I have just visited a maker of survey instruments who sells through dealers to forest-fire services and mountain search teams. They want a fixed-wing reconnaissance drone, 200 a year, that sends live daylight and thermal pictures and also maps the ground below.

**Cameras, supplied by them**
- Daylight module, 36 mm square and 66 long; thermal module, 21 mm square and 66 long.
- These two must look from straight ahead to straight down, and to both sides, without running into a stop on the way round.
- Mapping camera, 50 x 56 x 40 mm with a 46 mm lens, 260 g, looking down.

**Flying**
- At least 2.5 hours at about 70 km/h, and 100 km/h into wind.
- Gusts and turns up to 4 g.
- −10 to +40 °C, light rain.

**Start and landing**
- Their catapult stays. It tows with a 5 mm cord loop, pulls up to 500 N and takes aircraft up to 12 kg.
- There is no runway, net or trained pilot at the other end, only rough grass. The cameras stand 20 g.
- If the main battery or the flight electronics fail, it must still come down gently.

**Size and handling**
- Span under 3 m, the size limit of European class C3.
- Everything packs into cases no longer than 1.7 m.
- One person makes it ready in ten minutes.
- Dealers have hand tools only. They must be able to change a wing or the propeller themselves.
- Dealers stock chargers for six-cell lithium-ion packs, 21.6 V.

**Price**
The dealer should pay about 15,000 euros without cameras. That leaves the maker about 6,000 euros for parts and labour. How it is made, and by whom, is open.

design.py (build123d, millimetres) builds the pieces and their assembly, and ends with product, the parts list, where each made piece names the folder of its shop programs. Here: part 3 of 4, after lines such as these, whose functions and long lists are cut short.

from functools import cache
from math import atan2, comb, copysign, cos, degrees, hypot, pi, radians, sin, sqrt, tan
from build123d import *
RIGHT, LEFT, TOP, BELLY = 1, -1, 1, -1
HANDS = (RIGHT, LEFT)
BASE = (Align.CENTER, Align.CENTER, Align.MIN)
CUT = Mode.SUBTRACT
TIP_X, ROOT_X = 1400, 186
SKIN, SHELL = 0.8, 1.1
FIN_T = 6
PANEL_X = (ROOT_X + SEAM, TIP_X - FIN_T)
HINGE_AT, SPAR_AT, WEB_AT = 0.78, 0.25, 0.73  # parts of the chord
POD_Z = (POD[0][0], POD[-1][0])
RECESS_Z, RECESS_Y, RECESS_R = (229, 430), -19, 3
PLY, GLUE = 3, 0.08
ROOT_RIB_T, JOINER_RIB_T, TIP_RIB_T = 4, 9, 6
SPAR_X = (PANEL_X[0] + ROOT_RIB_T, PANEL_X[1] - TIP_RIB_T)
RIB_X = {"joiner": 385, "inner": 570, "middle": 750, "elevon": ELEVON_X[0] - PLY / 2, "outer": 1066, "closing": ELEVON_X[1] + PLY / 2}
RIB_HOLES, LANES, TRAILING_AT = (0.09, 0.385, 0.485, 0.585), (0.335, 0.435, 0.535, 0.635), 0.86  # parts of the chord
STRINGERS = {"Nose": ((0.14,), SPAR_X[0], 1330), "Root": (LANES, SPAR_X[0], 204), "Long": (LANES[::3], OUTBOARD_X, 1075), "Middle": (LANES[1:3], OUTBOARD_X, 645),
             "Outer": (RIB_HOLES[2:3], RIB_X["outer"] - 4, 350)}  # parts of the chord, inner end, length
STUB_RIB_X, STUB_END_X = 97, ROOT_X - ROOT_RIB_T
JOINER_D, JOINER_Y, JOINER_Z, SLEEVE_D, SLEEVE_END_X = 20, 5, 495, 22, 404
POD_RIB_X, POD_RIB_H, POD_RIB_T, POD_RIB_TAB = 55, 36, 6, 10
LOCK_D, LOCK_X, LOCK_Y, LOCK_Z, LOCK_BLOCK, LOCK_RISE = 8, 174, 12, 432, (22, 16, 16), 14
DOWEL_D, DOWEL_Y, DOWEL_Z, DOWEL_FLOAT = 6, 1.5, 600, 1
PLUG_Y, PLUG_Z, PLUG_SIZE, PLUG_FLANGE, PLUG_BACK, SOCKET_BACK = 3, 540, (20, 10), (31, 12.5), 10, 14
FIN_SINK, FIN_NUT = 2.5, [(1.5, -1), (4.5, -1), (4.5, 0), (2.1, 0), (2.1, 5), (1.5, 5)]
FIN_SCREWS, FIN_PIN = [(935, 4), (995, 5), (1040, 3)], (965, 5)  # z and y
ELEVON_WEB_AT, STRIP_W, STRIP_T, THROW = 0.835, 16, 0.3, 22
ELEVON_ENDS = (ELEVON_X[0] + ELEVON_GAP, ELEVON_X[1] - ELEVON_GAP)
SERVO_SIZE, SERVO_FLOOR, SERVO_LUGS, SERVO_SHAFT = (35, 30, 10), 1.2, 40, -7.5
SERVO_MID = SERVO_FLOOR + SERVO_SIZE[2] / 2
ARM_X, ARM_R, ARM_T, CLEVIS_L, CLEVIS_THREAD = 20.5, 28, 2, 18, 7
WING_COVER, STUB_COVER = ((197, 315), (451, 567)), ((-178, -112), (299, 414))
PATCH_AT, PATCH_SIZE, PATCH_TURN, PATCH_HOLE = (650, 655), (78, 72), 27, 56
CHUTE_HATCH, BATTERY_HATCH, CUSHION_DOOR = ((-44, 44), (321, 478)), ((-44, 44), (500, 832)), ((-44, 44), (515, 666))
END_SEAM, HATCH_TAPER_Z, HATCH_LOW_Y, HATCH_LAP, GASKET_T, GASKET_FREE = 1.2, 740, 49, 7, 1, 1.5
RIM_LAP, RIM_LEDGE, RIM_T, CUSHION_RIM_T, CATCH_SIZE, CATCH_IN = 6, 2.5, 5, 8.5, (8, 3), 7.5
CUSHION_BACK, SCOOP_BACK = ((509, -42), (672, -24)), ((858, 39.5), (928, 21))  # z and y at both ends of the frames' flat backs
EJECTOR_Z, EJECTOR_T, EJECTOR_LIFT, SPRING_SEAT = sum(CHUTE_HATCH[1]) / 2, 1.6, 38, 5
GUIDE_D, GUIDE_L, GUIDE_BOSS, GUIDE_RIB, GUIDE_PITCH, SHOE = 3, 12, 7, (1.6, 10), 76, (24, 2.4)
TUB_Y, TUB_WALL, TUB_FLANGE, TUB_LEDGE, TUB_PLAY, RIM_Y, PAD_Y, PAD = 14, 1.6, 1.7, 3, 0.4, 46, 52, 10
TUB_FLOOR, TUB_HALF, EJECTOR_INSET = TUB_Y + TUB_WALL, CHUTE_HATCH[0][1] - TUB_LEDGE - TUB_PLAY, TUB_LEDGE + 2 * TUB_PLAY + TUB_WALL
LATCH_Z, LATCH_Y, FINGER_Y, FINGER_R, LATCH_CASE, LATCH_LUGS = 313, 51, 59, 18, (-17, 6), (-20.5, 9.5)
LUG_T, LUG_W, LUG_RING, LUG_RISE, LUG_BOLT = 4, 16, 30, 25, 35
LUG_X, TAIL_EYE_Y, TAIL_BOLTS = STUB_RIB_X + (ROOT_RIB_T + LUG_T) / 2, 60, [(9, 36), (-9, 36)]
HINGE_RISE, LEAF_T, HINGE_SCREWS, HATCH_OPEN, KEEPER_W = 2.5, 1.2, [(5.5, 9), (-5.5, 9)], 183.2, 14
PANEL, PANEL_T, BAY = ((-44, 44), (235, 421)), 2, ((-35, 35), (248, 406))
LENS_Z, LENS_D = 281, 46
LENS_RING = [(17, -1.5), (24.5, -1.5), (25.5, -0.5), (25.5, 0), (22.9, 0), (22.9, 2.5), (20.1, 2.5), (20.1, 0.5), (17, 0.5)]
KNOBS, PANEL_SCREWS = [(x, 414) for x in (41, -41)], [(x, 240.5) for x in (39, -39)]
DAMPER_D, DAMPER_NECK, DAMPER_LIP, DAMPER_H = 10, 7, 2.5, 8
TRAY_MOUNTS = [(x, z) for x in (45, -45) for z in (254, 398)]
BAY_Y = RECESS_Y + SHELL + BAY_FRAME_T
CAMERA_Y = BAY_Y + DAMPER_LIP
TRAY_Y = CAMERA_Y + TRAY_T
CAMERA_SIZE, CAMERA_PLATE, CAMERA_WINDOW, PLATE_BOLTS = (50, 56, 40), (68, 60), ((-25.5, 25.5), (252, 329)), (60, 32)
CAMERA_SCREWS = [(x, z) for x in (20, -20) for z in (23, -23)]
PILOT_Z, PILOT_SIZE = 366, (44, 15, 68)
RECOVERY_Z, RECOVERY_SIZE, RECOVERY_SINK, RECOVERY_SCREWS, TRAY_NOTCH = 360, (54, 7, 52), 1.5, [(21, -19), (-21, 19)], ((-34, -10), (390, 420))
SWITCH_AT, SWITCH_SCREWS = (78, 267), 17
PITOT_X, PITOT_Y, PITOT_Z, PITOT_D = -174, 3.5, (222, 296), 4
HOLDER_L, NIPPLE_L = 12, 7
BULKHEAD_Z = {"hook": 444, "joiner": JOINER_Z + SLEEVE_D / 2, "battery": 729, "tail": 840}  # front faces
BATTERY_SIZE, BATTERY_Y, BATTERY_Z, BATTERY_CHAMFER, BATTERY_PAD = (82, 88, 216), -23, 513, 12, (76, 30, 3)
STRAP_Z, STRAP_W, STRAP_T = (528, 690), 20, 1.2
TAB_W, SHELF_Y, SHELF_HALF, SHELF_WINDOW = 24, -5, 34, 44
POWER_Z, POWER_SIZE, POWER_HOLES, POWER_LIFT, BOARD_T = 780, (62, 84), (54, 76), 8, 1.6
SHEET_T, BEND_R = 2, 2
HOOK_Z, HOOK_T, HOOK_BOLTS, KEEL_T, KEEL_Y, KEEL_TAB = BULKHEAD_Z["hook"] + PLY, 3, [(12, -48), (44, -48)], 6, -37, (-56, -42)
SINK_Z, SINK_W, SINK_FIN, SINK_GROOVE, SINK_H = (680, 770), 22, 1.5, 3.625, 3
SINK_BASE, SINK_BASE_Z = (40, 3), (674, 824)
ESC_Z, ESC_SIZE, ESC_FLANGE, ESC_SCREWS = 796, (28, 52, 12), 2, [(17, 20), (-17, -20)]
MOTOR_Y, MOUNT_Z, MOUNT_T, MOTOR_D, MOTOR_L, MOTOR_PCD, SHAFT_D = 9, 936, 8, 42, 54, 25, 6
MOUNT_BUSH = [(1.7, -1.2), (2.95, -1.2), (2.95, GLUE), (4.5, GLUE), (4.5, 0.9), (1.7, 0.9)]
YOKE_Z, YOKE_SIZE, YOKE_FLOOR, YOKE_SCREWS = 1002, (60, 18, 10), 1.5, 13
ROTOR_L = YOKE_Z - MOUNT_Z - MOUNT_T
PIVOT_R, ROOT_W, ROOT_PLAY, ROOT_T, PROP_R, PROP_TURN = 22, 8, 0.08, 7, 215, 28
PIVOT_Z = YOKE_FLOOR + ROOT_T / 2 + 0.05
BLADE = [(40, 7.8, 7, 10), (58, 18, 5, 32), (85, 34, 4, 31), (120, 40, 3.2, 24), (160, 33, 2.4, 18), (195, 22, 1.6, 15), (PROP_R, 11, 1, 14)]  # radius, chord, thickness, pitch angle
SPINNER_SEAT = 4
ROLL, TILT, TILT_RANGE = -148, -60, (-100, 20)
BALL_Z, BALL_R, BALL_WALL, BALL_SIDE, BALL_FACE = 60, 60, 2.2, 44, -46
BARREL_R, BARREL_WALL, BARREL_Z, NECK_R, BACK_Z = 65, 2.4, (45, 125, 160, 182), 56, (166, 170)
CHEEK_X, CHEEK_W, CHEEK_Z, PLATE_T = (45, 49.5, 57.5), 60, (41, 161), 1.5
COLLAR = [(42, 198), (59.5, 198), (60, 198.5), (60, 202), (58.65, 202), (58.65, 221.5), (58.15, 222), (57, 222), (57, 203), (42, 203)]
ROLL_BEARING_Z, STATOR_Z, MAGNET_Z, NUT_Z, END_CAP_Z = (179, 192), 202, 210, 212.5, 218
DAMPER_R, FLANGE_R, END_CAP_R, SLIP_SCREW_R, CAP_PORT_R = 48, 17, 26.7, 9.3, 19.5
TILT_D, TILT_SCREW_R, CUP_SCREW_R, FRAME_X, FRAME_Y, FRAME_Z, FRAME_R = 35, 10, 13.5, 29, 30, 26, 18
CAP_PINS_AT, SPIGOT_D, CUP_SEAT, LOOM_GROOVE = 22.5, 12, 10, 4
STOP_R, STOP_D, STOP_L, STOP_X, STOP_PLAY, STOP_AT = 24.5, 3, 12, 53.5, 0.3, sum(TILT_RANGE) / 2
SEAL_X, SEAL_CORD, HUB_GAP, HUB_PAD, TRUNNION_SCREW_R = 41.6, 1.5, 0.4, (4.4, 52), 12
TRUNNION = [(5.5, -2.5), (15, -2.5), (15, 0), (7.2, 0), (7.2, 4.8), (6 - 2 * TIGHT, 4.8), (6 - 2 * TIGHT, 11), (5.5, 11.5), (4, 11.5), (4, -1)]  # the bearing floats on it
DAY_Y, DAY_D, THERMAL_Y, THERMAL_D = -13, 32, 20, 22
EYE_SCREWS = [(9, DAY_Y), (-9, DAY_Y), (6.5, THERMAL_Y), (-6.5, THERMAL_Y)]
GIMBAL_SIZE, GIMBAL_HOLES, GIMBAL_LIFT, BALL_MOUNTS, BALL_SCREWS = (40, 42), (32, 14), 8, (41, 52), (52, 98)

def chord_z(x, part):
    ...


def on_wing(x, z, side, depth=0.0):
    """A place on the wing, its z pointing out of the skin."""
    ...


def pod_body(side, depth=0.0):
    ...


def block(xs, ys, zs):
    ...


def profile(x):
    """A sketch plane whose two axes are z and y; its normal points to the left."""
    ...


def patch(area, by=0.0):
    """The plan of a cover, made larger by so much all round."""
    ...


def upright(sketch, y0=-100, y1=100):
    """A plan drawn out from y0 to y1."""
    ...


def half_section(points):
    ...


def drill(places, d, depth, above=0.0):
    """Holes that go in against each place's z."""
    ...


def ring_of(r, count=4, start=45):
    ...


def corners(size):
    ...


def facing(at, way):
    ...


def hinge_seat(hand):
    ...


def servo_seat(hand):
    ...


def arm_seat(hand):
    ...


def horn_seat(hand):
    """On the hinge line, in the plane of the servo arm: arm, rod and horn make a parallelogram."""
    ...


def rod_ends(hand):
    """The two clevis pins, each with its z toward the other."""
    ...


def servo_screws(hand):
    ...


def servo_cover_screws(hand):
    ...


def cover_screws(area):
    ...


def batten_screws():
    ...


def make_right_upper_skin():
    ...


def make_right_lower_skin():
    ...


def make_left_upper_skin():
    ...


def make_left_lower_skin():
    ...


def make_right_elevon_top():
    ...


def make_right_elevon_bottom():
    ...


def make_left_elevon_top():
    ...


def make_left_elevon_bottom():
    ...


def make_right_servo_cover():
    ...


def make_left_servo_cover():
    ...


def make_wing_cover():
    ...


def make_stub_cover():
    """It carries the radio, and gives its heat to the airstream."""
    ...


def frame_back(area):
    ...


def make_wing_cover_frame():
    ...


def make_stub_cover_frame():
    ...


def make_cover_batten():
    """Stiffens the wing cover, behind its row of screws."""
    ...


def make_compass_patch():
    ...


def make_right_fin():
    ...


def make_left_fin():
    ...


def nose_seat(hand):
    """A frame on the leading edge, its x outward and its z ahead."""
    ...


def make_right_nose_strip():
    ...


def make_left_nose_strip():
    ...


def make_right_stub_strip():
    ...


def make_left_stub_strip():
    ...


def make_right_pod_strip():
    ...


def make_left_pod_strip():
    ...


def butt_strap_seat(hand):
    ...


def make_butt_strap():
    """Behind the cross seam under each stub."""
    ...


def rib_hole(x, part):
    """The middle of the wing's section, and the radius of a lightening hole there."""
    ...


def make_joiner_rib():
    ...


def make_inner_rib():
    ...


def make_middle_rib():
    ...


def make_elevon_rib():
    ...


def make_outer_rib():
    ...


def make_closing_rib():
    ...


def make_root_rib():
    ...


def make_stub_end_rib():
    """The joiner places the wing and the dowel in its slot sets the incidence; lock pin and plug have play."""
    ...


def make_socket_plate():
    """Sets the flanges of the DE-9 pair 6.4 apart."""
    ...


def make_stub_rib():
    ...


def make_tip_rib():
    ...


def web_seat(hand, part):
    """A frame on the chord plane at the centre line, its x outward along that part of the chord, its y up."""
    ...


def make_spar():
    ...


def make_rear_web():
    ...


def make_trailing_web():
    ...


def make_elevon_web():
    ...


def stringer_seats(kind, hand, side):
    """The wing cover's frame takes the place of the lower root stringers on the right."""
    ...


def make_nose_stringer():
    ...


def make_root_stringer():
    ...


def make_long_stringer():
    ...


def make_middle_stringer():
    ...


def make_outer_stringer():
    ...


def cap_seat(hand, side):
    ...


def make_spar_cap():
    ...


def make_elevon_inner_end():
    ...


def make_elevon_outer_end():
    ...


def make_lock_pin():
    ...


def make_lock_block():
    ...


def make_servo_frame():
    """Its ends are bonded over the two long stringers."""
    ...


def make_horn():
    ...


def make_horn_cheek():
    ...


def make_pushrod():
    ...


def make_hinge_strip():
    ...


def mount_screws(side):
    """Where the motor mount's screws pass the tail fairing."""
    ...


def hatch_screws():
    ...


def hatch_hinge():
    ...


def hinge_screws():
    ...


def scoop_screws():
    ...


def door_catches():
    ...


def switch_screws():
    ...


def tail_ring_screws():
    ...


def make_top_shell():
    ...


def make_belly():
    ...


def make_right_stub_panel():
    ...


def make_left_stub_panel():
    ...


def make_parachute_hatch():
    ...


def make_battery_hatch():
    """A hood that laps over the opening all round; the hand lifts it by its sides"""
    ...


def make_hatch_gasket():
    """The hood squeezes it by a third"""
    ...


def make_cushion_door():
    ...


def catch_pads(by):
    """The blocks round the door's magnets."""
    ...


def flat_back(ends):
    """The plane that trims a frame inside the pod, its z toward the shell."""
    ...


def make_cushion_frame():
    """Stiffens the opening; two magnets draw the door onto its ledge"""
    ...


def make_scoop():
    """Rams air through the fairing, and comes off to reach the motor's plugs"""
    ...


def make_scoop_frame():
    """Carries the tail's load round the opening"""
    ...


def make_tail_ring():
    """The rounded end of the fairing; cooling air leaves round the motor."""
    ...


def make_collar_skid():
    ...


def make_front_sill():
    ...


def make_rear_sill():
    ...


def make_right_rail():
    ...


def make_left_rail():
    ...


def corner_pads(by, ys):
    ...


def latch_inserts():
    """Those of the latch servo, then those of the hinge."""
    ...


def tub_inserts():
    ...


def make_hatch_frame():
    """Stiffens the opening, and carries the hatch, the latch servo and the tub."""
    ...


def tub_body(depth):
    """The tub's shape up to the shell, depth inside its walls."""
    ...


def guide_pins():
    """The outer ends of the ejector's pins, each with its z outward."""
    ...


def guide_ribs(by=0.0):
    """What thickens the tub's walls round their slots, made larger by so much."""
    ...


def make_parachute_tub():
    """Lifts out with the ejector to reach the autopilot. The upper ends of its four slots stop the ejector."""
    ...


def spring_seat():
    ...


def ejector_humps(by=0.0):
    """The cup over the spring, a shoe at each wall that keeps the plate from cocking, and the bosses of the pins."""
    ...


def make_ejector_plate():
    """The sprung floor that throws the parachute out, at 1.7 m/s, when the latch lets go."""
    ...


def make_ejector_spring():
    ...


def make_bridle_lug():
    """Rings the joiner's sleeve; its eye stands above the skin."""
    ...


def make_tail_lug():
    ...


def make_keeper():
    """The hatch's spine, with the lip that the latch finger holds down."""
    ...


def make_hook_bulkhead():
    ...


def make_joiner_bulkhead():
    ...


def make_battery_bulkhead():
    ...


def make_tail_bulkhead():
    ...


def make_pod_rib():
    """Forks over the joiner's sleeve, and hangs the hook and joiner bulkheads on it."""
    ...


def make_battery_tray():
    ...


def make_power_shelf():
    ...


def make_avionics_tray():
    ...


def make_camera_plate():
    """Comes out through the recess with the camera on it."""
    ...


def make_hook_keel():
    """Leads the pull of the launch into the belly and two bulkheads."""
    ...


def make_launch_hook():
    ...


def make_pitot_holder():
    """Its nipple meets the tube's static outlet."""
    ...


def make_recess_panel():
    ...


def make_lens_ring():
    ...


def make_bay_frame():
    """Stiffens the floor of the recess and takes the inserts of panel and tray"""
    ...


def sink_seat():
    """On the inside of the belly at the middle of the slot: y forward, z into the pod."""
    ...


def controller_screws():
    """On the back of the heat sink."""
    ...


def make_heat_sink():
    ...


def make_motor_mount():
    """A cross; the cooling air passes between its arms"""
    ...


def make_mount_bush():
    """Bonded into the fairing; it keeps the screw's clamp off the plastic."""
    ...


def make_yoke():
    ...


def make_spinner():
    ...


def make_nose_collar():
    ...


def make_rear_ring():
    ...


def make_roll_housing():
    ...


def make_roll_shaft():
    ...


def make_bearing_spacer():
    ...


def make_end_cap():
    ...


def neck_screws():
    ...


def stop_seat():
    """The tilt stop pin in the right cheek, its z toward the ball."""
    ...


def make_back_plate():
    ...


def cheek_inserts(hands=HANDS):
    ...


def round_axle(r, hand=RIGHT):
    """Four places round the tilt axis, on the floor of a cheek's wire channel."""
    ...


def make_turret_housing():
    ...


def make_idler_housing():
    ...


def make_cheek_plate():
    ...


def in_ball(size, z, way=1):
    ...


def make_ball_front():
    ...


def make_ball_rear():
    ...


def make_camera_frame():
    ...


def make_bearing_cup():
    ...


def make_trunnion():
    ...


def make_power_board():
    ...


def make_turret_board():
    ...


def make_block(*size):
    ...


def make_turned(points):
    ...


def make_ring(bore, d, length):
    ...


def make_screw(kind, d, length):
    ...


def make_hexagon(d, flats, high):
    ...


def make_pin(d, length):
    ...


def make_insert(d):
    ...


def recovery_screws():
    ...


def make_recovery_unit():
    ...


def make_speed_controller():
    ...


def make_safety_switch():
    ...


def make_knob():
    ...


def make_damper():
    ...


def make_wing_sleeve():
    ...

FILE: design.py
def make_root_plug():
    with BuildPart() as plug:
        Box(*PLUG_SIZE[::-1], PLUG_BACK, align=BASE)
        with Locations((0, 0, -1)):
            Box(*PLUG_FLANGE[::-1], 1, align=BASE)
        with Locations((0, 0, -7)):  # D-sub shell size E, 6 proud
            Box(9.4, 18, 6, align=BASE)
            Box(8.4, 17, 6, align=BASE, mode=CUT)
    return plug.part


def make_root_socket():
    flange = ROOT_RIB_T + PLY
    with BuildPart() as socket:
        with Locations((0, 0, flange)):
            Box(*PLUG_SIZE[::-1], SOCKET_BACK - flange, align=BASE)
            Box(*PLUG_FLANGE[::-1], 1, align=BASE)
            Box(7.9, 16.4, 12)
    return socket.part


def make_lock_ring():
    with BuildPart() as nut:
        add(make_ring(20, 27, 4))
        with PolarLocations(27 / 2, 4):  # slots for the socket
            Box(3, 3, 8, mode=CUT)
    return nut.part


def make_hub_seal():
    with BuildPart() as seal:
        Torus((TILT_D + SEAL_CORD) / 2, SEAL_CORD / 2)
    return seal.part


def make_wing_servo():
    with BuildPart() as case:
        Box(*SERVO_SIZE)
        Box(10, SERVO_LUGS + 6, 2)
        with Locations(*ring_of(SERVO_LUGS / 2, 2, 90)):
            Hole(2.4 / 2)
        drill([facing((SERVO_SIZE[0] / 2, SERVO_SHAFT, 0), (1, 0, 0))], 5.05, 6)
    return case.part


def make_servo_arm(reach, eye):
    """The output shaft, a 25-tooth spline, with its arm along x."""
    with BuildPart() as arm:
        with BuildSketch():
            with Locations((reach / 2, 0)):
                SlotCenterToCenter(reach, 6)
            Circle(4)
            if eye:
                with Locations((reach, 0)):
                    Circle(2.05 / 2, mode=CUT)
        extrude(amount=ARM_T / 2, both=True)
        Cylinder(5 / 2, 8.95, align=(Align.CENTER, Align.CENTER, Align.MAX))
    return arm.part


def make_clevis():
    with BuildPart() as clevis:
        add(block((-3, 3), (-2.5, 2.5), (-3, CLEVIS_L)))
        Box(ARM_T + 0.08, 6, 20, mode=CUT)
        Cylinder(2 / 2, 6, rotation=(0, 90, 0), mode=CUT)
        drill([Pos(0, 0, CLEVIS_L)], 2.5, CLEVIS_THREAD)
    return clevis.part


def make_latch_servo():
    with BuildPart() as case:
        add(block(LATCH_CASE, (-16, 6), (-6, 6)))
        add(block((LATCH_LUGS[0] - 2.5, LATCH_LUGS[1] + 2.5), (0, 2), (-6, 6)))
        drill([facing((x, 2, 0), (0, 1, 0)) for x in LATCH_LUGS], 2.4, 2)
        drill([facing((0, 6, 0), (0, 1, 0))], 5.05, 6)
    return case.part


def make_hatch_hinge(fixed):
    """A leaf of the spring hinge; the fixed one has the pin."""
    leaf_top = LEAF_T - HINGE_RISE
    with BuildPart() as leaf:
        add(block((-10, 10), (-HINGE_RISE, leaf_top), (0.5, 14) if fixed else (-0.5, -18)))
        Cylinder(2.3, 20 if fixed else 9.8, rotation=(0, 90, 0))
        for x in (0,) if fixed else (10, -10):
            with Locations((x, 0, 0)):
                Box(10 if fixed else 10.2, 8, 6.4, mode=CUT)
        Cylinder(1 if fixed else 1.03, 20, rotation=(0, 90, 0), mode=Mode.ADD if fixed else CUT)
        if fixed:
            drill([facing((x, leaf_top, z), (0, 1, 0)) for x, z in HINGE_SCREWS], 2.4, LEAF_T)
    return leaf.part


def make_parachute():
    with BuildPart() as pack:
        add(tub_body(TUB_WALL + TUB_PLAY))
        add([block(CHUTE_HATCH[0], (0, TUB_FLOOR + EJECTOR_T), CHUTE_HATCH[1]), *ejector_humps(0.2), *guide_ribs(TUB_PLAY)], mode=CUT)
        add(block(CHUTE_HATCH[0], (LATCH_Y, 110), (LATCH_Z, LATCH_Z + FINGER_R + 10)), mode=CUT)
        add(block((-KEEPER_W / 2 - 1, KEEPER_W / 2 + 1), (FINGER_Y + 5, 110), CHUTE_HATCH[1]), mode=CUT)
        add(corner_pads(0, (PAD_Y, 110)), mode=CUT)
    return pack.part

def make_cushion():
    top = BATTERY_Y - PLY
    with BuildPart() as pack:
        add(upright(patch(CUSHION_DOOR, -RIM_LEDGE - 0.2), -100, top))
        add([*catch_pads(1), block(CUSHION_DOOR[0], (top - STRAP_T, 0), (0, STRAP_Z[0] + STRAP_W / 2))], mode=CUT)
        add(pod_body(BELLY, SHELL), mode=Mode.INTERSECT)
    return pack.part


def battery_section(below=0.0):
    half, high, corner = BATTERY_SIZE[0] / 2, BATTERY_SIZE[1], BATTERY_CHAMFER
    side = [(half - corner, -below), (half, corner), (half, high - corner), (half - corner, high)]
    with BuildSketch() as sketch:
        Polygon(*side, *[(-x, y) for x, y in side[::-1]], align=None)
    return sketch.sketch


def make_battery():
    with BuildPart() as pack:
        extrude(battery_section(), amount=BATTERY_SIZE[2])
        chamfer(pack.edges().filter_by(Plane.XY), 4)
        with BuildSketch(profile(0)):  # the webbing handle, over its middle
            with Locations((BATTERY_SIZE[2] / 2, BATTERY_SIZE[1])):
                Trapezoid(104, 9.5, 40, align=(Align.CENTER, Align.MIN))
                Trapezoid(100, 9.5 - STRAP_T, 40, align=(Align.CENTER, Align.MIN), mode=CUT)
        extrude(amount=STRAP_W / 2, both=True)
    return pack.part


def make_battery_pad():
    with BuildPart() as pad:
        Box(*BATTERY_PAD, align=BASE)
        with BuildSketch(profile(0)):  # the ramp that leads the pack in
            Polygon((0.3, BATTERY_PAD[1] / 2), (BATTERY_PAD[2], 2), (BATTERY_PAD[2], BATTERY_PAD[1] / 2), align=None)
        extrude(amount=BATTERY_PAD[0], both=True, mode=CUT)
    return pad.part


def make_strap():
    with BuildPart() as strap:
        with BuildSketch():
            offset(battery_section(PLY), STRAP_T)
            add(battery_section(PLY), mode=CUT)
        extrude(amount=STRAP_W / 2, both=True)
    return strap.part


def make_mapping_camera():
    with BuildPart() as camera:
        Box(*CAMERA_SIZE, align=BASE)
        fillet(camera.edges().filter_by(Axis.Z), 4)
        Cylinder(LENS_D / 2, 12)
        drill([facing((x, y, 0), (0, 0, -1)) for x, y in CAMERA_SCREWS], 3, 6)
    return camera.part


def make_turret_camera(side, lens, screws):
    with BuildPart() as camera:
        Box(side, side, 48, align=BASE)
        Cylinder(lens / 2, 66, align=BASE)
        drill([facing((x, 0, 0), (0, 0, -1)) for x, _ in screws], 2.5, 5)
    return camera.part


def make_pitot():
    length, nose = PITOT_Z[1] - PITOT_Z[0], round(chord_z(PITOT_X, 0)) - PITOT_Z[0] - 3
    outlet = length - HOLDER_L / 2
    with BuildPart() as tube:
        revolve(half_section([(0.75, 0), (PITOT_D / 2, 0), (PITOT_D / 2, 16), (3.5, 18), (3.5, nose), (PITOT_D / 2, nose), (PITOT_D / 2, length), (0.75, length)]), Axis.Z)
        revolve(half_section([(1.1, 10), (1.6, 10), (1.6, outlet + 1), (1.1, outlet + 1)]), Axis.Z, mode=CUT)  # the static jacket, with its holes and its outlet
        drill([Rot(0, 0, turn) * facing((PITOT_D / 2, 0, 11), (1, 0, 0)) for turn in range(45, 360, 90)], 0.6, 0.7)
        drill([facing((PITOT_D / 2, 0, outlet), (1, 0, 0))], 1.2, 0.7, above=1)
    return tube.part


def make_motor_stator():
    with BuildPart() as stator:
        revolve(half_section([(3.03, 0), (MOTOR_D / 2, 0), (MOTOR_D / 2, 6), (17, 6), (17, MOTOR_L - 6.1), (3.03, MOTOR_L - 6.1)]), Axis.Z)
        drill([facing((x, y, 0), (0, 0, -1)) for x, y in ring_of(MOTOR_PCD / 2)], 3, 6)
    return stator.part


def make_motor_rotor():
    seat, r = ROTOR_L, SHAFT_D / 2
    with BuildPart() as rotor:
        revolve(half_section([(0, 1), (r, 1), (r, MOTOR_L - 6), (17.5, MOTOR_L - 6), (17.5, 7), (MOTOR_D / 2, 7), (MOTOR_D / 2, MOTOR_L - 3), (10, MOTOR_L),
                              (10, seat), (r, seat), (r, seat + 6), (0, seat + 6)]), Axis.Z)
        drill([Pos(x, y, seat) for x, y in ring_of(YOKE_SCREWS / 2, 2, 0)], 3, 8)
        drill([Pos(x, y, seat) for x, y in ring_of(14, 6)], 5, 11)
    return rotor.part


def make_blade():
    with BuildPart() as blade:
        for r, width, thick, pitch in BLADE:
            with BuildSketch(Plane((r - PIVOT_R, 0, 0), (0, cos(radians(pitch)), sin(radians(pitch))), (1, 0, 0))):
                with BuildLine():
                    for side in (TOP, BELLY):
                        Bezier((-width / 2, 0), (-width / 2, side * thick * 0.6), (0, side * thick * 0.65), (width / 2, side * 0.2))
                    Line((width / 2, 0.2), (width / 2, -0.2))
                make_face()
        loft()
        add(block((0, BLADE[0][0] - PIVOT_R), (-ROOT_W / 2, ROOT_W / 2), (-ROOT_T / 2, ROOT_T / 2)))
        Cylinder(ROOT_T / 2, ROOT_W, rotation=(90, 0, 0))
        Cylinder(3.05 / 2, ROOT_W, rotation=(90, 0, 0), mode=CUT)
    return blade.part


def make_roll_driver():
    with BuildPart() as driver:
        revolve(half_section([(15.5, 0), (23.5, 0), (23.5, -4), (18, -4), (18, -7.5), (15.5, -7.5)]), Axis.Z)
        with Locations((0, CAP_PORT_R + 2)):
            Hole(4.5)
    return driver.part


def make_slip_ring():
    with BuildPart() as capsule:
        revolve(half_section([(0, 2), (12, 2), (12, 0), (6.2, 0), (6.2, -20.5), (2.53, -20.5), (2.53, -4), (0, -4)]), Axis.Z)
        with Locations(*ring_of(SLIP_SCREW_R, 2)):
            Hole(2.2 / 2)
    return capsule.part


def make_tilt_motor(stator):
    """Its z runs from the camera frame to the cheek."""
    length, r, spigot = CHEEK_X[0] - FRAME_X, TILT_D / 2, SPIGOT_D / 2 - 0.02
    core = [(0, 2), (4, 2), (4, 10.3), (r - 2.3, 10.3), (r - 2.3, length - 2), (r, length - 2), (r, length), (0, length)]
    bell = [(4.03, -1.5), (spigot, -1.5), (spigot, 0), (r, 0), (r, length - 2.3), (r - 2, length - 2.3), (r - 2, 10), (4.03, 10)]
    with BuildPart() as half:
        revolve(half_section(core if stator else bell), Axis.Z)
        drill([Pos(x, y, length if stator else 5) for x, y in ring_of(TILT_SCREW_R)], 2.5, 5)
    return half.part


TURRET = Rot(0, 0, ROLL)
AXLE = TURRET * Pos(0, 0, BALL_Z)
BALL = AXLE * Rot(TILT, 0, 0)
PROP = Pos(0, MOTOR_Y, YOKE_Z) * Rot(0, 0, PROP_TURN)
MOTOR = Pos(0, MOTOR_Y, MOUNT_Z + MOUNT_T)
UP, DOWN, AFT, AHEAD = (0, 1, 0), (0, -1, 0), (0, 0, 1), (0, 0, -1)

if __name__ == "__main__":
    def both(x, y, z, way=1):
        """A place in each wing, its z outboard."""
        return [facing((hand * x, y, z), (hand * way, 0, 0)) for hand in HANDS]

    def at(places, piece):
        return [place * piece for place in places]

    def mirrored(x):
        return [Pos(hand * x) for hand in HANDS]

    def on_web(part, x, off):
        return web_seat(RIGHT, part) * Pos(x / web_seat(RIGHT, part).x_axis.direction.X, rib_hole(x, part)[0].Y, off)

    def stringers(kind):
        return [seat for hand in HANDS for side in (BELLY, TOP) for seat in stringer_seats(kind, hand, side)]

    hook_nuts = [facing((-HOOK_T / 2 - KEEL_T, y, HOOK_Z + z), (-1, 0, 0)) for z, y in HOOK_BOLTS]
    lug_nuts = both(STUB_RIB_X - ROOT_RIB_T / 2, JOINER_Y, JOINER_Z - LUG_BOLT, -1) + [facing((x, y, BULKHEAD_Z["tail"]), AHEAD) for x, y in TAIL_BOLTS]
    tail_lug_z, bushes = BULKHEAD_Z["tail"] + PLY + LUG_T / 2, mount_screws(TOP) + mount_screws(BELLY)
    esc = sink_seat() * Pos(0, sum(SINK_Z) / 2 - ESC_Z, SINK_BASE[1] + ESC_SIZE[2] / 2)
    pilot = Pos(0, TRAY_Y + PILOT_SIZE[1] / 2, PILOT_Z)
    radio, airspeed = on_wing(-143, 371, BELLY, SHELL) * Rot(0, 0, 90) * Pos(0, 0, -4.75), Pos(-ROOT_RIB_T / 2 - STUB_RIB_X - 5, PITOT_Y, 314)
    recovery, holder = Pos(0, CAMERA_Y - RECOVERY_SIZE[1] / 2, RECOVERY_Z), Pos(PITOT_X, PITOT_Y, PITOT_Z[1] - HOLDER_L / 2)
    satellite, aerial = on_wing(80, 410, BELLY, SHELL) * Pos(0, 0, -5.05), Pos(-ROOT_RIB_T / 2 - STUB_RIB_X - 1, 10, 365)
    compass, receiver = on_web(SPAR_AT, PATCH_AT[0] + 20, PLY / 2 + 3), on_web(WEB_AT, 280, -PLY / 2 - 3)
    switch = on_wing(*SWITCH_AT, BELLY) * Pos(0, 0, -SHELL - 0.2)
    lens = facing((0, RECESS_Y - PANEL_T, LENS_Z), UP)
    idler = BALL * facing((-FRAME_X, 0, 0), (-1, 0, 0))
    tilter = BALL * facing((FRAME_X, 0, 0), (1, 0, 0))
    tilt_stator = AXLE * facing((FRAME_X, 0, 0), (1, 0, 0))
    trunnion = AXLE * facing((-CHEEK_X[1], 0, 0), (1, 0, 0))
    blades = [PROP * Rot(0, 0, turn) * Pos(PIVOT_R, 0, PIVOT_Z) for turn in (0, 180)]
    frame_back_z = FRAME_Z + SHEET_T

    # Screws: head, diameter, length, places. Those in metal go in with thread locker; beside polycarbonate, and where they are undone often, they have a nylon patch instead
    screws = {
        "Wing cover screw": ("pan", 2.2, 6.5, cover_screws(WING_COVER)),
        "Batten screw": ("pan", 2.2, 6.5, batten_screws()),
        "Stub cover screw": ("pan", 2.2, 6.5, cover_screws(STUB_COVER)),
        "Servo frame screw": ("pan", 2.2, 6.5, servo_screws(RIGHT) + servo_screws(LEFT)),
        "Servo cover screw": ("pan", 2.2, 6.5, servo_cover_screws(RIGHT) + servo_cover_screws(LEFT)),
        "Servo screw": ("pan", 2.2, 6.5, [servo_seat(hand) * Pos(x, y, SERVO_MID + 1) for hand in HANDS for x, y in ring_of(SERVO_LUGS / 2, 2, 90)]),
        "Fin screw": ("button", 3, 10, [facing((hand * (TIP_X - FIN_SINK), y, z), (hand, 0, 0)) for hand in HANDS for z, y in FIN_SCREWS]),
        "Lock screw": ("cap", 4, 22, [facing((hand * LOCK_X, LOCK_Y + LOCK_RISE, LOCK_Z), UP) for hand in HANDS]),
        "Hatch screw": ("button", 3, 6, [place * Pos(0, 0, GASKET_T + SHELL) for place in hatch_screws()]),
        "Hinge screw": ("pan", 2, 6, hinge_screws()),
        "Scoop screw": ("pan", 2.2, 9.5, [place * Pos(0, 0, GASKET_T + SHELL) for place in scoop_screws()]),
        "Lug bolt": ("cap", 4, 16, both(LUG_X + LUG_T / 2, JOINER_Y, JOINER_Z - LUG_BOLT) + [Pos(x, y, tail_lug_z + LUG_T / 2) for x, y in TAIL_BOLTS]),
        "Latch screw": ("pan", 2, 6, [facing((x, LATCH_Y, LATCH_Z), DOWN) for x in LATCH_LUGS]),
        "Tub screw": ("button", 2.5, 6, [place * Pos(0, 0, TUB_FLANGE) for place in tub_inserts()]),
        "Recovery unit screw": ("button", 3, 8, [recovery * place for place in recovery_screws()]),
        "Controller screw": ("cap", 2, 5, [sink_seat() * place * Pos(0, 0, ESC_FLANGE) for place in controller_screws()]),
        "Panel screw": ("button", 3, 8, [facing((x, RECESS_Y - PANEL_T, z), DOWN) for x, z in PANEL_SCREWS]),
        "Tray screw": ("cap", 3, 12, [facing((x, BAY_Y + DAMPER_H, z), UP) for x, z in TRAY_MOUNTS]),
        "Camera screw": ("button", 3, 6, [facing((x, CAMERA_Y - SHEET_T, LENS_Z + z), DOWN) for x, z in CAMERA_SCREWS]),
        "Plate screw": ("button", 3, 5, [facing((x, CAMERA_Y - SHEET_T, LENS_Z + z), DOWN) for x, z in corners(PLATE_BOLTS)]),
        "Switch screw": ("pan", 2, 5, switch_screws()),
        "Hook bolt": ("cap", 4, 16, [facing((HOOK_T / 2, y, HOOK_Z + z), (1, 0, 0)) for z, y in HOOK_BOLTS]),
        "Power board screw": ("button", 3, 5, [facing((x, SHELF_Y + POWER_LIFT + BOARD_T, POWER_Z + z), UP) for x, z in corners(POWER_HOLES)]),
        "Shelf screw": ("button", 3, 6, [facing((x, SHELF_Y - PLY, POWER_Z + z), DOWN) for x, z in corners(POWER_HOLES)]),
        "Mount screw": ("button", 3, 8, [place * Pos(0, 0, MOUNT_BUSH[-1][1]) for place in bushes]),
        "Tail ring screw": ("pan", 2.2, 6.5, tail_ring_screws()),
        "Motor screw": ("cap", 3, 12, [MOTOR * facing((x, y, -MOUNT_T), AHEAD) for x, y in ring_of(MOTOR_PCD / 2)]),
        "Yoke screw": ("cap", 3, 20, [PROP * Pos(x, y, YOKE_SIZE[2] + SPINNER_SEAT) for x, y in ring_of(YOKE_SCREWS / 2, 2, 0)]),
        "Pivot bolt": ("cap", 3, 25, [place * facing((0, YOKE_SIZE[1] / 2, 0), UP) for place in blades]),
        "Turret screw": ("cap", 3, 12, [facing((x, y, COLLAR[0][1] - DAMPER_H), AHEAD) for x, y in ring_of(DAMPER_R)]),
        "End cap screw": ("button", 2.5, 8, [Pos(x, y, END_CAP_Z + SHEET_T) for x, y in ring_of(END_CAP_R)]),
        "Slip ring screw": ("cap", 2, 4, [Pos(x, y, END_CAP_Z + SHEET_T + 2) for x, y in ring_of(SLIP_SCREW_R, 2)]),
        "Housing screw": ("cap", 3, 8, [TURRET * facing((x, y, BACK_Z[0]), AHEAD) for x, y in ring_of(FLANGE_R)]),
        "Neck screw": ("pan", 2, 6, [TURRET * place for place in neck_screws()]),
        "Cheek screw": ("pan", 2, 6, [TURRET * place * Pos(0, 0, PLATE_T) for place in cheek_inserts()]),
        "Tilt stator screw": ("cap", 2.5, 8, [tilt_stator * Pos(x, y, CHEEK_X[1] - FRAME_X) for x, y in ring_of(TILT_SCREW_R)]),
        "Tilt rotor screw": ("cap", 2.5, 6, [tilter * facing((x, y, -SHEET_T), AHEAD) for x, y in ring_of(TILT_SCREW_R)]),
        "Cup screw": ("button", 2.5, 6, [idler * facing((x, y, -SHEET_T), AHEAD) for x, y in ring_of(CUP_SCREW_R, start=0)]),
        "Trunnion screw": ("button", 2.5, 6, [TURRET * place * Pos(0, 0, -TRUNNION[0][1]) for place in round_axle(TRUNNION_SCREW_R, LEFT)]),
        "Turret camera screw": ("button", 2.5, 6, [BALL * Pos(x, y, frame_back_z) for x, y in EYE_SCREWS]),
        "Turret board screw": ("button", 2.5, 6, [BALL * Pos(x, y, FRAME_Z + GIMBAL_LIFT + BOARD_T) for x, y in corners(GIMBAL_HOLES)]),
        "Ball mount screw": ("cap", 2, 5, [BALL * Pos(x, y, frame_back_z + 3) for x, y in corners(BALL_MOUNTS)]),
        "Ball screw": ("pan", 2, 6, [BALL * place for place in in_ball(BALL_SCREWS, BALL_WALL)]),
    }

    def screwed(name):
        return at(screws[name][3], make_screw(*screws[name][:3]))

    inserts = [facing((x, BAY_Y, z), UP) for x, z in KNOBS + PANEL_SCREWS + TRAY_MOUNTS] + [place * Pos(0, 0, GASKET_T - 0.05) for place in hatch_screws()]
    dampers = [facing((x, BAY_Y, z), UP) for x, z in TRAY_MOUNTS] + [facing((x, y, COLLAR[0][1]), AHEAD) for x, y in ring_of(DAMPER_R)]

    assembly = Compound(children=[
        Location() * make_belly(),  # Belly-1
        Location() * make_right_stub_panel(),  # Right stub panel-1
        Location() * make_left_stub_panel(),  # Left stub panel-1
        Location() * make_top_shell(),  # Top shell-1
        Location() * make_right_upper_skin(),  # Right upper skin-1
        Location() * make_right_lower_skin(),  # Right lower skin-1
        Location() * make_left_upper_skin(),  # Left upper skin-1
        Location() * make_left_lower_skin(),  # Left lower skin-1
        Location() * make_right_elevon_top(),  # Right elevon top-1
        Location() * make_right_elevon_bottom(),  # Right elevon bottom-1
        Location() * make_left_elevon_top(),  # Left elevon top-1
        Location() * make_left_elevon_bottom(),  # Left elevon bottom-1
        Location() * make_wing_cover(),  # Wing cover-1
        Location() * make_stub_cover(),  # Stub cover-1
        frame_back(WING_COVER).location * make_wing_cover_frame(),  # Wing cover frame-1
        frame_back(STUB_COVER).location * make_stub_cover_frame(),  # Stub cover frame-1
        frame_back(WING_COVER).location * make_cover_batten(),  # Cover batten-1
        on_wing(*PATCH_AT, BELLY) * Rot(0, 0, PATCH_TURN) * make_compass_patch(),  # Compass patch-1
        Pos(TIP_X - FIN_T / 2) * make_right_fin(),  # Right fin-1
        Pos(FIN_T / 2 - TIP_X) * make_left_fin(),  # Left fin-1
        *at(both(SPAR_X[1], FIN_PIN[1], FIN_PIN[0]), make_pin(3, 12)),  # Fin pin
        *at([facing((hand * SPAR_X[1], y, z), (hand, 0, 0)) for hand in HANDS for z, y in FIN_SCREWS], make_turned(FIN_NUT)),  # Fin nut
        *at(mirrored(SPAR_X[0] - ROOT_RIB_T / 2), make_root_rib()),  # Root rib
        *at(mirrored(RIB_X["joiner"]), make_joiner_rib()),  # Joiner rib
        *at(mirrored(RIB_X["inner"]), make_inner_rib()),  # Inner rib
        *at(mirrored(RIB_X["middle"]), make_middle_rib()),  # Middle rib
        *at(mirrored(RIB_X["elevon"]), make_elevon_rib()),  # Elevon rib
        *at(mirrored(RIB_X["outer"]), make_outer_rib()),  # Outer rib
        *at(mirrored(RIB_X["closing"]), make_closing_rib()),  # Closing rib
        *at(mirrored(SPAR_X[1] + TIP_RIB_T / 2), make_tip_rib()),  # Tip rib
        *at([web_seat(hand, SPAR_AT) for hand in HANDS], make_spar()),  # Spar
        *at([web_seat(hand, WEB_AT) for hand in HANDS], make_rear_web()),  # Rear web
        *at([web_seat(hand, TRAILING_AT) for hand in HANDS], make_trailing_web()),  # Trailing web
        *at(stringers("Nose"), make_nose_stringer()),  # Nose stringer
        *at(stringers("Root"), make_root_stringer()),  # Root stringer
        *at(stringers("Long"), make_long_stringer()),  # Long stringer
        *at(stringers("Middle"), make_middle_stringer()),  # Middle stringer
        *at(stringers("Outer"), make_outer_stringer()),  # Outer stringer
        nose_seat(RIGHT).location * make_right_nose_strip(),  # Right nose strip-1
        nose_seat(LEFT).location * make_left_nose_strip(),  # Left nose strip-1
        nose_seat(RIGHT).location * make_right_stub_strip(),  # Right stub strip-1
        nose_seat(LEFT).location * make_left_stub_strip(),  # Left stub strip-1
        Location() * make_right_pod_strip(),  # Right pod strip-1
        Location() * make_left_pod_strip(),  # Left pod strip-1
        *at(map(butt_strap_seat, HANDS), make_butt_strap()),  # Butt strap
        *at([cap_seat(hand, TOP) for hand in HANDS], make_spar_cap()),  # Upper spar cap
        *at([cap_seat(hand, BELLY) for hand in HANDS], make_spar_cap()),  # Lower spar cap
        *at(both(PANEL_X[0], JOINER_Y, JOINER_Z), make_wing_sleeve()),  # Wing sleeve
        *at(both(LOCK_X, LOCK_Y, LOCK_Z), make_lock_pin()),  # Lock pin
        *at(both(LOCK_X, LOCK_Y, LOCK_Z), make_lock_block()),  # Lock block
        *at(both(SPAR_X[0] + 1, DOWEL_Y, DOWEL_Z, -1), make_pin(DOWEL_D, 16)),  # Locating pin
        *at(both(PANEL_X[0], PLUG_Y, PLUG_Z), make_root_plug()),  # Root plug
        *at(both(ROOT_X, PLUG_Y, PLUG_Z, -1), make_root_socket()),  # Root socket
        *at([Pos(0, PLUG_Y, PLUG_Z) * place for place in mirrored(STUB_END_X - PLY / 2)], make_socket_plate()),  # Socket plate
        *at([web_seat(hand, ELEVON_WEB_AT) for hand in HANDS], make_elevon_web()),  # Elevon web
        *at(mirrored(ELEVON_ENDS[0] + PLY / 2), make_elevon_inner_end()),  # Elevon inner end
        *at(mirrored(ELEVON_ENDS[1] - PLY / 2), make_elevon_outer_end()),  # Elevon outer end
        *at(map(hinge_seat, HANDS), make_hinge_strip()),  # Hinge strip
        *at(map(horn_seat, HANDS), make_horn()),  # Horn
        *at([horn_seat(hand) * place for hand in HANDS for place in mirrored((ARM_T + PLY) / 2 + GLUE)], make_horn_cheek()),  # Horn cheek
        Location() * make_right_servo_cover(),  # Right servo cover-1
        Location() * make_left_servo_cover(),  # Left servo cover-1
        *at(map(servo_seat, HANDS), make_servo_frame()),  # Servo frame
        *at([servo_seat(hand) * Pos(0, 0, SERVO_MID) * Rot(0, 90 - 90 * hand, 0) for hand in HANDS], make_wing_servo()),  # Wing servo
        *at([arm_seat(hand) * Plane((0, 0, 0), AFT, (hand, 0, 0)).location for hand in HANDS], make_servo_arm(ARM_R, True)),  # Servo arm
        *at([rod_ends(hand)[0] * Pos(0, 0, CLEVIS_L - CLEVIS_THREAD + 1) for hand in HANDS], make_pushrod()),  # Pushrod
        *at(rod_ends(RIGHT) + rod_ends(LEFT), make_clevis()),  # Clevis
        *at([end * Pos(0, 0, CLEVIS_L) for end in rod_ends(RIGHT) + rod_ends(LEFT)], make_hexagon(2.5, 5, 2)),  # Clevis nut
        *at([end * facing((-3, 0, 0), (1, 0, 0)) for end in rod_ends(RIGHT) + rod_ends(LEFT)], make_pin(2, 6)),  # Clevis pin
        compass * make_block(22, 18, 6),  # Compass-1
        receiver * make_block(30, 14, 6),  # Control receiver-1
        *at(mirrored(ROOT_X - ROOT_RIB_T / 2), make_stub_end_rib()),  # Stub end rib
        *at(mirrored(STUB_RIB_X), make_stub_rib()),  # Stub rib
        *at(mirrored(POD_RIB_X), make_pod_rib()),  # Pod rib
        *at([Pos(0, JOINER_Y, JOINER_Z) * profile(hand * LUG_X).location for hand in HANDS], make_bridle_lug()),  # Bridle lug
        Pos(0, 0, tail_lug_z) * make_tail_lug(),  # Tail lug-1
        *at(lug_nuts, make_ring(4.3, 9, 0.8)),  # Lug washer
        *at([place * Pos(0, 0, 0.8) for place in lug_nuts], make_hexagon(4, 7, 5)),  # Lug nut
        facing((-ROOT_X, JOINER_Y, JOINER_Z), (1, 0, 0)) * make_ring(JOINER_D + 0.1, SLEEVE_D, 2 * ROOT_X),  # Centre sleeve-1
        facing((2.5 - SLEEVE_END_X, JOINER_Y, JOINER_Z), (1, 0, 0)) * make_ring(16, JOINER_D, 2 * SLEEVE_END_X - 5),  # Joiner-1
        Pos(0, 0, BULKHEAD_Z["hook"]) * make_hook_bulkhead(),  # Hook bulkhead-1
        Pos(0, 0, BULKHEAD_Z["joiner"]) * make_joiner_bulkhead(),  # Joiner bulkhead-1
        Pos(0, 0, BULKHEAD_Z["battery"]) * make_battery_bulkhead(),  # Battery bulkhead-1
        Pos(0, 0, BULKHEAD_Z["tail"]) * make_tail_bulkhead(),  # Tail bulkhead-1
        Pos(0, BATTERY_Y) * make_battery_tray(),  # Battery tray-1
        Pos(0, SHELF_Y) * make_power_shelf(),  # Power shelf-1
        Pos(0, BATTERY_Y, BATTERY_Z) * make_battery(),  # Battery-1
        *at([Pos(0, BATTERY_Y, z) for z in STRAP_Z], make_strap()),  # Strap
        Pos(0, 8, BULKHEAD_Z["joiner"] + PLY) * make_battery_pad(),  # Battery pad-1
        Location() * make_battery_hatch(),  # Battery hatch-1
        Location() * make_front_sill(),  # Front sill-1
        Location() * make_rear_sill(),  # Rear sill-1
        Location() * make_right_rail(),  # Right rail-1
        Location() * make_left_rail(),  # Left rail-1
        Location() * make_hatch_gasket(),  # Hatch gasket-1
        Pos(0, 0, HOOK_Z) * make_hook_keel(),  # Hook keel-1
        Pos(0, 0, HOOK_Z) * make_launch_hook(),  # Launch hook-1
        *at(hook_nuts, make_ring(4.3, 9, 0.8)),  # Hook washer
        *at([place * Pos(0, 0, 0.8) for place in hook_nuts], make_hexagon(4, 7, 5)),  # Hook nut
        Location() * make_cushion(),  # Landing cushion-1
        Location() * make_cushion_door(),  # Cushion door-1
        flat_back(CUSHION_BACK).location * make_cushion_frame(),  # Cushion frame-1
        *at([place * Pos(0, 0, k * CATCH_SIZE[1]) for k in (0, 1) for place in door_catches()], make_ring(0, *CATCH_SIZE)),  # Door magnet
        recovery * make_recovery_unit(),  # Recovery unit-1
        Location() * make_hatch_frame(),  # Hatch frame-1
        *at(latch_inserts(), make_insert(2)),  # Latch insert
        *at(tub_inserts(), make_insert(2.5)),  # Tub insert
        Location() * make_parachute_tub(),  # Parachute tub-1
        spring_seat() * make_ejector_spring(),  # Ejector spring-1
        Location() * make_ejector_plate(),  # Ejector plate-1
        *at([place * Pos(0, 0, -GUIDE_L) for place in guide_pins()], make_pin(GUIDE_D, GUIDE_L)),  # Ejector pin
        Location() * make_parachute(),  # Parachute-1
        Location() * make_parachute_hatch(),  # Parachute hatch-1
        Location() * make_keeper(),  # Keeper-1
        hatch_hinge() * make_hatch_hinge(True),  # Hinge base-1
        hatch_hinge() * make_hatch_hinge(False),  # Hinge leaf-1
        Pos(0, LATCH_Y, LATCH_Z) * make_latch_servo(),  # Latch servo-1
        Plane((0, FINGER_Y + ARM_T / 2, LATCH_Z), AFT, UP).location * make_servo_arm(FINGER_R, False),  # Latch finger-1
        Pos(0, BAY_Y) * make_bay_frame(),  # Bay frame-1
        *at(inserts, make_insert(3)),  # Insert
        Pos(0, RECESS_Y) * make_recess_panel(),  # Recess panel-1
        lens * make_lens_ring(),  # Lens ring-1
        lens * Pos(0, 0, LENS_RING[-1][1]) * make_ring(0, 40, 2),  # Belly window-1
        *at([facing((x, RECESS_Y - PANEL_T, z), DOWN) for x, z in KNOBS], make_knob()),  # Thumb screw
        Pos(0, TRAY_Y) * make_avionics_tray(),  # Avionics tray-1
        *at(dampers + [place * facing((0, 0, DAMPER_H), AHEAD) for place in dampers], make_damper()),  # Damper
        Pos(0, CAMERA_Y, LENS_Z) * make_camera_plate(),  # Camera plate-1

        facing((0, CAMERA_Y, LENS_Z), UP) * make_mapping_camera(),  # Mapping camera-1
        pilot * make_block(*PILOT_SIZE),  # Autopilot-1
        radio * make_block(60, 28, 9),  # Data radio-1
        aerial * make_block(2, 14, 60),  # Aerial-1
        satellite * make_block(28, 28, 10),  # Satellite receiver-1
        airspeed * make_block(10, 16, 22),  # Airspeed sensor-1
        Pos(PITOT_X, PITOT_Y, PITOT_Z[0]) * make_pitot(),  # Pitot tube-1
        Pos(PITOT_X, PITOT_Y, PITOT_Z[0]) * make_turned([(0, -14), (5, -12), (8, -5), (7, 4), (4, 14), (PITOT_D / 2 - 0.1, 14), (PITOT_D / 2 - 0.1, 0), (0, 0)]),  # Pitot cap-1
        holder * make_pitot_holder(),  # Pitot holder-1
        switch * make_safety_switch(),  # Safety switch-1
        facing((0, SHELF_Y + POWER_LIFT, POWER_Z), UP) * make_power_board(),  # Power board-1
        *at([facing((x, SHELF_Y, POWER_Z + z), UP) for x, z in corners(POWER_HOLES)], make_hexagon(3, 5.5, POWER_LIFT)),  # Board pillar
        sink_seat() * make_heat_sink(),  # Heat sink-1
        esc * make_speed_controller(),  # Speed controller-1
        Location() * make_motor_mount(),  # Motor mount-1
        *at(bushes, make_mount_bush()),  # Mount bush
        Location() * make_scoop(),  # Scoop-1
        flat_back(SCOOP_BACK).location * make_scoop_frame(),  # Scoop frame-1
        MOTOR * make_motor_stator(),  # Motor stator-1
        MOTOR * Rot(0, 0, PROP_TURN) * make_motor_rotor(),  # Motor rotor-1
        Pos(0, 0, POD_Z[1]) * make_tail_ring(),  # Tail ring-1
        PROP * make_yoke(),  # Yoke-1
        PROP * Pos(0, 0, YOKE_SIZE[2]) * make_spinner(),  # Spinner-1
        *at(blades, make_blade()),  # Propeller blade
        *at([place * facing((0, -YOKE_SIZE[1] / 2, 0), DOWN) for place in blades], make_hexagon(3, 5.5, 4)),  # Pivot nut
        Location() * make_nose_collar(),  # Nose collar-1
        Pos(0, 0, POD_Z[0] + 11) * make_collar_skid(),  # Collar skid-1
        Location() * make_roll_housing(),  # Roll housing-1
        Location() * make_rear_ring(),  # Rear ring-1
        TURRET * make_roll_shaft(),  # Roll shaft-1
        *at([Pos(0, 0, z) for z in ROLL_BEARING_Z], make_ring(20, 23.8, 7)),  # Roll bearing inner
        *at([Pos(0, 0, z) for z in ROLL_BEARING_Z], make_ring(23.9, 32, 7)),  # Roll bearing outer
        Pos(0, 0, ROLL_BEARING_Z[0] + 7) * make_bearing_spacer(),  # Bearing spacer-1
        Pos(0, 0, STATOR_Z) * make_ring(31, 47.95, MAGNET_Z - STATOR_Z),  # Roll stator-1
        Pos(0, 0, STATOR_Z) * make_turned([(10.02, -3), (11.5, -3), (11.5, 0), (15, 0), (15, MAGNET_Z - STATOR_Z), (10.02, MAGNET_Z - STATOR_Z)]),  # Roll rotor-1
        Pos(0, 0, MAGNET_Z) * make_ring(20.04, 30, NUT_Z - MAGNET_Z),  # Encoder ring-1
        Pos(0, 0, NUT_Z) * make_lock_ring(),  # Lock ring-1
        *at([Pos(x, y, END_CAP_Z - 4) for x, y in ring_of(END_CAP_R, 2, CAP_PINS_AT)], make_pin(2, 6)),  # Cap pin
        Pos(0, 0, END_CAP_Z) * make_end_cap(),  # End cap-1
        *at([Pos(x, y, END_CAP_Z + SHEET_T) for x, y in ring_of(CAP_PORT_R, start=0)[:3]], make_turned([(4.6, -1.9), (5.5, -1.9), (5.5, 0), (6.3, 0), (6.3, 1), (4.6, 1)])),  # Cable bush
        Pos(0, 0, END_CAP_Z) * make_roll_driver(),  # Roll driver-1
        Pos(0, 0, END_CAP_Z + SHEET_T) * make_slip_ring(),  # Slip ring stator-1
        Pos(0, 0, END_CAP_Z + SHEET_T) * make_turned([(0, -4.05), (2.5, -4.05), (2.5, -20.6), (3.95, -20.6), (3.95, -28), (0, -28)]),  # Slip ring rotor-1
        TURRET * make_back_plate(),  # Back plate-1
        TURRET * make_turret_housing(),  # Turret housing-1
        TURRET * make_idler_housing(),  # Idler housing-1
        *at([TURRET * place for place in cheek_inserts()], make_insert(2)),  # Cheek insert
        *at([TURRET * place for place in round_axle(TRUNNION_SCREW_R, LEFT)], make_insert(2.5)),  # Trunnion insert
        *at([TURRET * place for place in mirrored(CHEEK_X[2] + PLATE_T / 2)], make_cheek_plate()),  # Cheek plate
        trunnion * make_trunnion(),  # Trunnion-1
        AXLE * stop_seat() * make_pin(STOP_D, STOP_L),  # Tilt stop pin-1
        *at([BALL * place for place in both(SEAL_X, 0, 0)], make_hub_seal()),  # Hub seal
        tilt_stator * make_tilt_motor(True),  # Tilt stator-1
        tilter * make_tilt_motor(False),  # Tilt rotor-1
        idler * make_bearing_cup(),  # Bearing cup-1
        idler * Pos(0, 0, CUP_SEAT) * make_ring(12, 14.9, 5),  # Tilt bearing inner-1
        idler * Pos(0, 0, CUP_SEAT) * make_ring(15, 21, 5),  # Tilt bearing outer-1
        BALL * make_camera_frame(),  # Camera frame-1
        BALL * facing((0, DAY_Y, FRAME_Z), AHEAD) * make_turret_camera(36, DAY_D - 2, EYE_SCREWS[:2]),  # Day camera-1
        BALL * facing((0, THERMAL_Y, FRAME_Z), AHEAD) * make_turret_camera(21, THERMAL_D - 2, EYE_SCREWS[2:]),  # Thermal camera-1
        *at([BALL * Pos(x, y, FRAME_Z) for x, y in corners(GIMBAL_HOLES)], make_ring(2.5, 4.2, GIMBAL_LIFT)),  # Standoff
        BALL * Pos(0, 0, FRAME_Z + GIMBAL_LIFT) * make_turret_board(),  # Turret board-1
        BALL * make_ball_front(),  # Ball front-1
        *at([BALL * place for place in in_ball(BALL_SCREWS, 0)], make_insert(2)),  # Ball insert
        BALL * make_ball_rear(),  # Ball rear-1
        BALL * Pos(0, DAY_Y, BALL_FACE) * make_ring(0, DAY_D, 2),  # Day window-1
        BALL * Pos(0, THERMAL_Y, BALL_FACE) * make_ring(0, THERMAL_D, 2),  # Thermal window-1
        *screwed("Wing cover screw"),  # Wing cover screw
        *screwed("Stub cover screw"),  # Stub cover screw
        *screwed("Servo frame screw"),  # Servo frame screw
        *screwed("Servo cover screw"),  # Servo cover screw
        *screwed("Servo screw"),  # Servo screw
        *screwed("Fin screw"),  # Fin screw
        *screwed("Lock screw"),  # Lock screw
        *screwed("Hatch screw"),  # Hatch screw
        *screwed("Batten screw"),  # Batten screw
        *screwed("Hinge screw"),  # Hinge screw
        *screwed("Scoop screw"),  # Scoop screw
        *screwed("Lug bolt"),  # Lug bolt
        *screwed("Latch screw"),  # Latch screw
        *screwed("Tub screw"),  # Tub screw
        *screwed("Recovery unit screw"),  # Recovery unit screw
        *screwed("Controller screw"),  # Controller screw
        *screwed("Plate screw"),  # Plate screw
        *screwed("Tail ring screw"),  # Tail ring screw
        *screwed("Panel screw"),  # Panel screw
        *screwed("Tray screw"),  # Tray screw
        *screwed("Camera screw"),  # Camera screw
        *screwed("Switch screw"),  # Switch screw
        *screwed("Hook bolt"),  # Hook bolt
        *screwed("Power board screw"),  # Power board screw
        *screwed("Shelf screw"),  # Shelf screw
        *screwed("Mount screw"),  # Mount screw
        *screwed("Motor screw"),  # Motor screw
        *screwed("Yoke screw"),  # Yoke screw
        *screwed("Pivot bolt"),  # Pivot bolt
        *screwed("Turret screw"),  # Turret screw
        *screwed("End cap screw"),  # End cap screw
        *screwed("Slip ring screw"),  # Slip ring screw
        *screwed("Housing screw"),  # Housing screw
        *screwed("Neck screw"),  # Neck screw
        *screwed("Cheek screw"),  # Cheek screw
        *screwed("Tilt stator screw"),  # Tilt stator screw
        *screwed("Tilt rotor screw"),  # Tilt rotor screw
        *screwed("Cup screw"),  # Cup screw
        *screwed("Trunnion screw"),  # Trunnion screw
        *screwed("Turret camera screw"),  # Turret camera screw
        *screwed("Turret board screw"),  # Turret board screw
        *screwed("Ball mount screw"),  # Ball mount screw
        *screwed("Ball screw"),  # Ball screw
    ])


    GREY, BLACK, SILVER, DYED, WOOD, CARBON = "#cfdaee paint", "black plastic", "aluminium", "black anodised", "plywood", "#1c1d20 plastic"
    made = [
        ("PC", GREY, "Belly, Right stub panel, Left stub panel, Top shell, Right upper skin, Right lower skin, Left upper skin, Left lower skin, Right elevon top, Right elevon bottom, "
                     "Left elevon top, Left elevon bottom, Right servo cover, Left servo cover, Battery hatch, Parachute hatch, Cushion door"),
        ("PC", "#dfe3e8 paint", "Wing cover"),
        ("aluminium 5052-H32", "#dfe3e8 paint", "Stub cover"),
        ("PC", "grey plastic", "Right nose strip, Left nose strip, Right stub strip, Left stub strip, Right pod strip, Left pod strip"),
        ("spruce", "spruce", ", ".join(f"{kind} stringer" for kind in STRINGERS)),
        ("PET", "white plastic", "Compass patch"),
        ("plywood", WOOD, "Root rib, Joiner rib, Inner rib, Middle rib, Elevon rib, Outer rib, Closing rib, Tip rib, Spar, Rear web, Trailing web, Elevon web, Elevon inner end, Elevon outer end, "
                          "Horn cheek, Stub end rib, Stub rib, Pod rib, Butt strap, Socket plate, Hook keel, Hook bulkhead, Joiner bulkhead, Battery bulkhead, Tail bulkhead, Battery tray, Power shelf"),
        ("fabric", "#c9b458 fabric", "Hinge strip"),
        ("PC-ABS", GREY, "Right fin, Left fin"),
        ("PC-ABS", "#4d525b paint", "Turret housing, Idler housing"),
        ("PC-ABS", "#1e2022 paint", "Ball front, Ball rear"),
        ("ASA", GREY, "Tail ring, Scoop"),
        ("ASA", "#2f5687 plastic", "Collar skid"),
        ("resin", "grey plastic", "Pitot holder"),
        ("ASA", "grey plastic", "Wing cover frame, Stub cover frame, Servo frame, Bay frame, Front sill, Rear sill, Cover batten, Keeper, Scoop frame"),
        ("PETG", "grey plastic", "Right rail, Left rail, Hatch frame, Cushion frame, Parachute tub, Ejector plate"),
        ("ASA", BLACK, "Recess panel"),
        ("aluminium 6061-T6", SILVER, "Lock block, Horn, Lens ring, Motor mount, Bearing spacer, End cap, Bearing cup, Back plate, Avionics tray, Camera plate, Bridle lug, Tail lug, Mount bush"),
        ("aluminium 6061-T6", DYED, "Heat sink, Roll housing, Rear ring, Spinner"),
        ("aluminium 6061-T6", "white paint", "Nose collar"),
        ("aluminium 7075-T6", SILVER, "Roll shaft, Trunnion"),
        ("aluminium 7075-T6", DYED, "Yoke"),
        ("aluminium 5052-H32", SILVER, "Cheek plate, Camera frame"),
        ("stainless steel 304", "stainless steel", "Launch hook, Lock pin, Pushrod, Ejector spring"),
        ("FR4", "green plastic", "Power board, Turret board"),
    ]

    def tapped(d, pitch, spots, z0, z1, male=False):
        return [{"male": male, "d": d, "pitch": pitch, "from": [x, y, z0], "to": [x, y, z1]} for x, y in spots]

    def unit(name, grams, finish=BLACK, **more):
        return {"bought": name, "grams": grams, "finish": finish, **more}

    WING_SERVO = "wing servo 35 x 30 x 10, steel gears, 5 V, 0.65 N m, with aluminium arm"
    LATCH_SERVO = "micro servo 23 x 12 x 22, steel gears, 5 V, 0.3 N m, with aluminium arm"
    OUTRUNNER = "brushless outrunner motor 42 x 54, 14 poles, 400 rpm/V, 22 V, 40 A in cooling air, 67 A peak, with 4 mm gold bullet pins"
    ROLL_MOTOR = "frameless torque motor 48 x 8, 12 V, 0.3 N m peak"
    TILT_MOTOR = "gimbal motor 35 x 16 with encoder and CAN driver, 12 V, 0.07 N m peak"
    SLIP_RING = "capsule slip ring 12.4 mm, 6 ways, 2 A"
    SPRING_HINGE = "spring hinge 20 mm, sprung open with 60 N mm"
    bought = {
        "Upper spar cap": unit("pultruded carbon strip 8 x 1.2", 20, CARBON), "Lower spar cap": unit("pultruded carbon strip 8 x 1.2", 20, CARBON),
        "Joiner": unit("carbon tube 20 x 16", 140, CARBON), "Centre sleeve": unit("carbon tube 22 x 20.1", 36, CARBON),
        "Wing sleeve": unit("carbon tube 22 x 20.1, one end closed", 22, CARBON),
        "Fin pin": {"bought": "ISO2338 3x12"}, "Locating pin": {"bought": "ISO2338 6x16"}, "Clevis pin": {"bought": "ISO2338 2x6"},
        "Tilt stop pin": {"bought": f"ISO2338 {STOP_D}x{STOP_L}"}, "Cap pin": {"bought": "ISO2338 2x6"}, "Hub seal": {"bought": f"ORING {TILT_D}x{SEAL_CORD}"},
        "Door magnet": {"bought": "MAGNET {}x{}".format(*CATCH_SIZE)}, "Lug nut": {"bought": "ISO10511 M4"}, "Lug washer": {"bought": "ISO7089 M4"},
        "Root plug": unit("DE-9 panel plug with solder cups, 5 A", 6), "Root socket": unit("DE-9 panel socket with solder cups, 5 A, floating 0.4 in its flange", 6),
        "Hatch gasket": unit("adhesive EPDM foam tape 6 x 1.5", 2, "black rubber", material="foam"),
        "Recovery unit": unit("parachute trigger unit with its own protected 11.1 V back-up cells, charger and watchdog, in a flat case; outputs 5 V 2 A and 12 V 2 A", 38),
        "Wing servo": unit(WING_SERVO, 28, "#b02a25 paint"), "Servo arm": unit(WING_SERVO, 2),
        "Clevis": unit("clevis M2.5", 1.5, "stainless steel", threads=tapped(2.5, 0.45, [(0, 0)], CLEVIS_L, CLEVIS_L - CLEVIS_THREAD)),
        "Compass": unit("magnetometer module, I2C, 5 V", 4), "Control receiver": unit("manual-control receiver with built-in aerial, 5 V", 5),
        "Battery": unit("lithium-ion battery 6S7P 21700, 21.6 V 33 Ah, with protection board, 50 A slow fuse, thermistor and webbing handle", 3050, "#2457a8 plastic"),
        "Battery pad": unit("adhesive rubber wedge profile 30 x 3, 76 long", 4, "black rubber", material="rubber"),
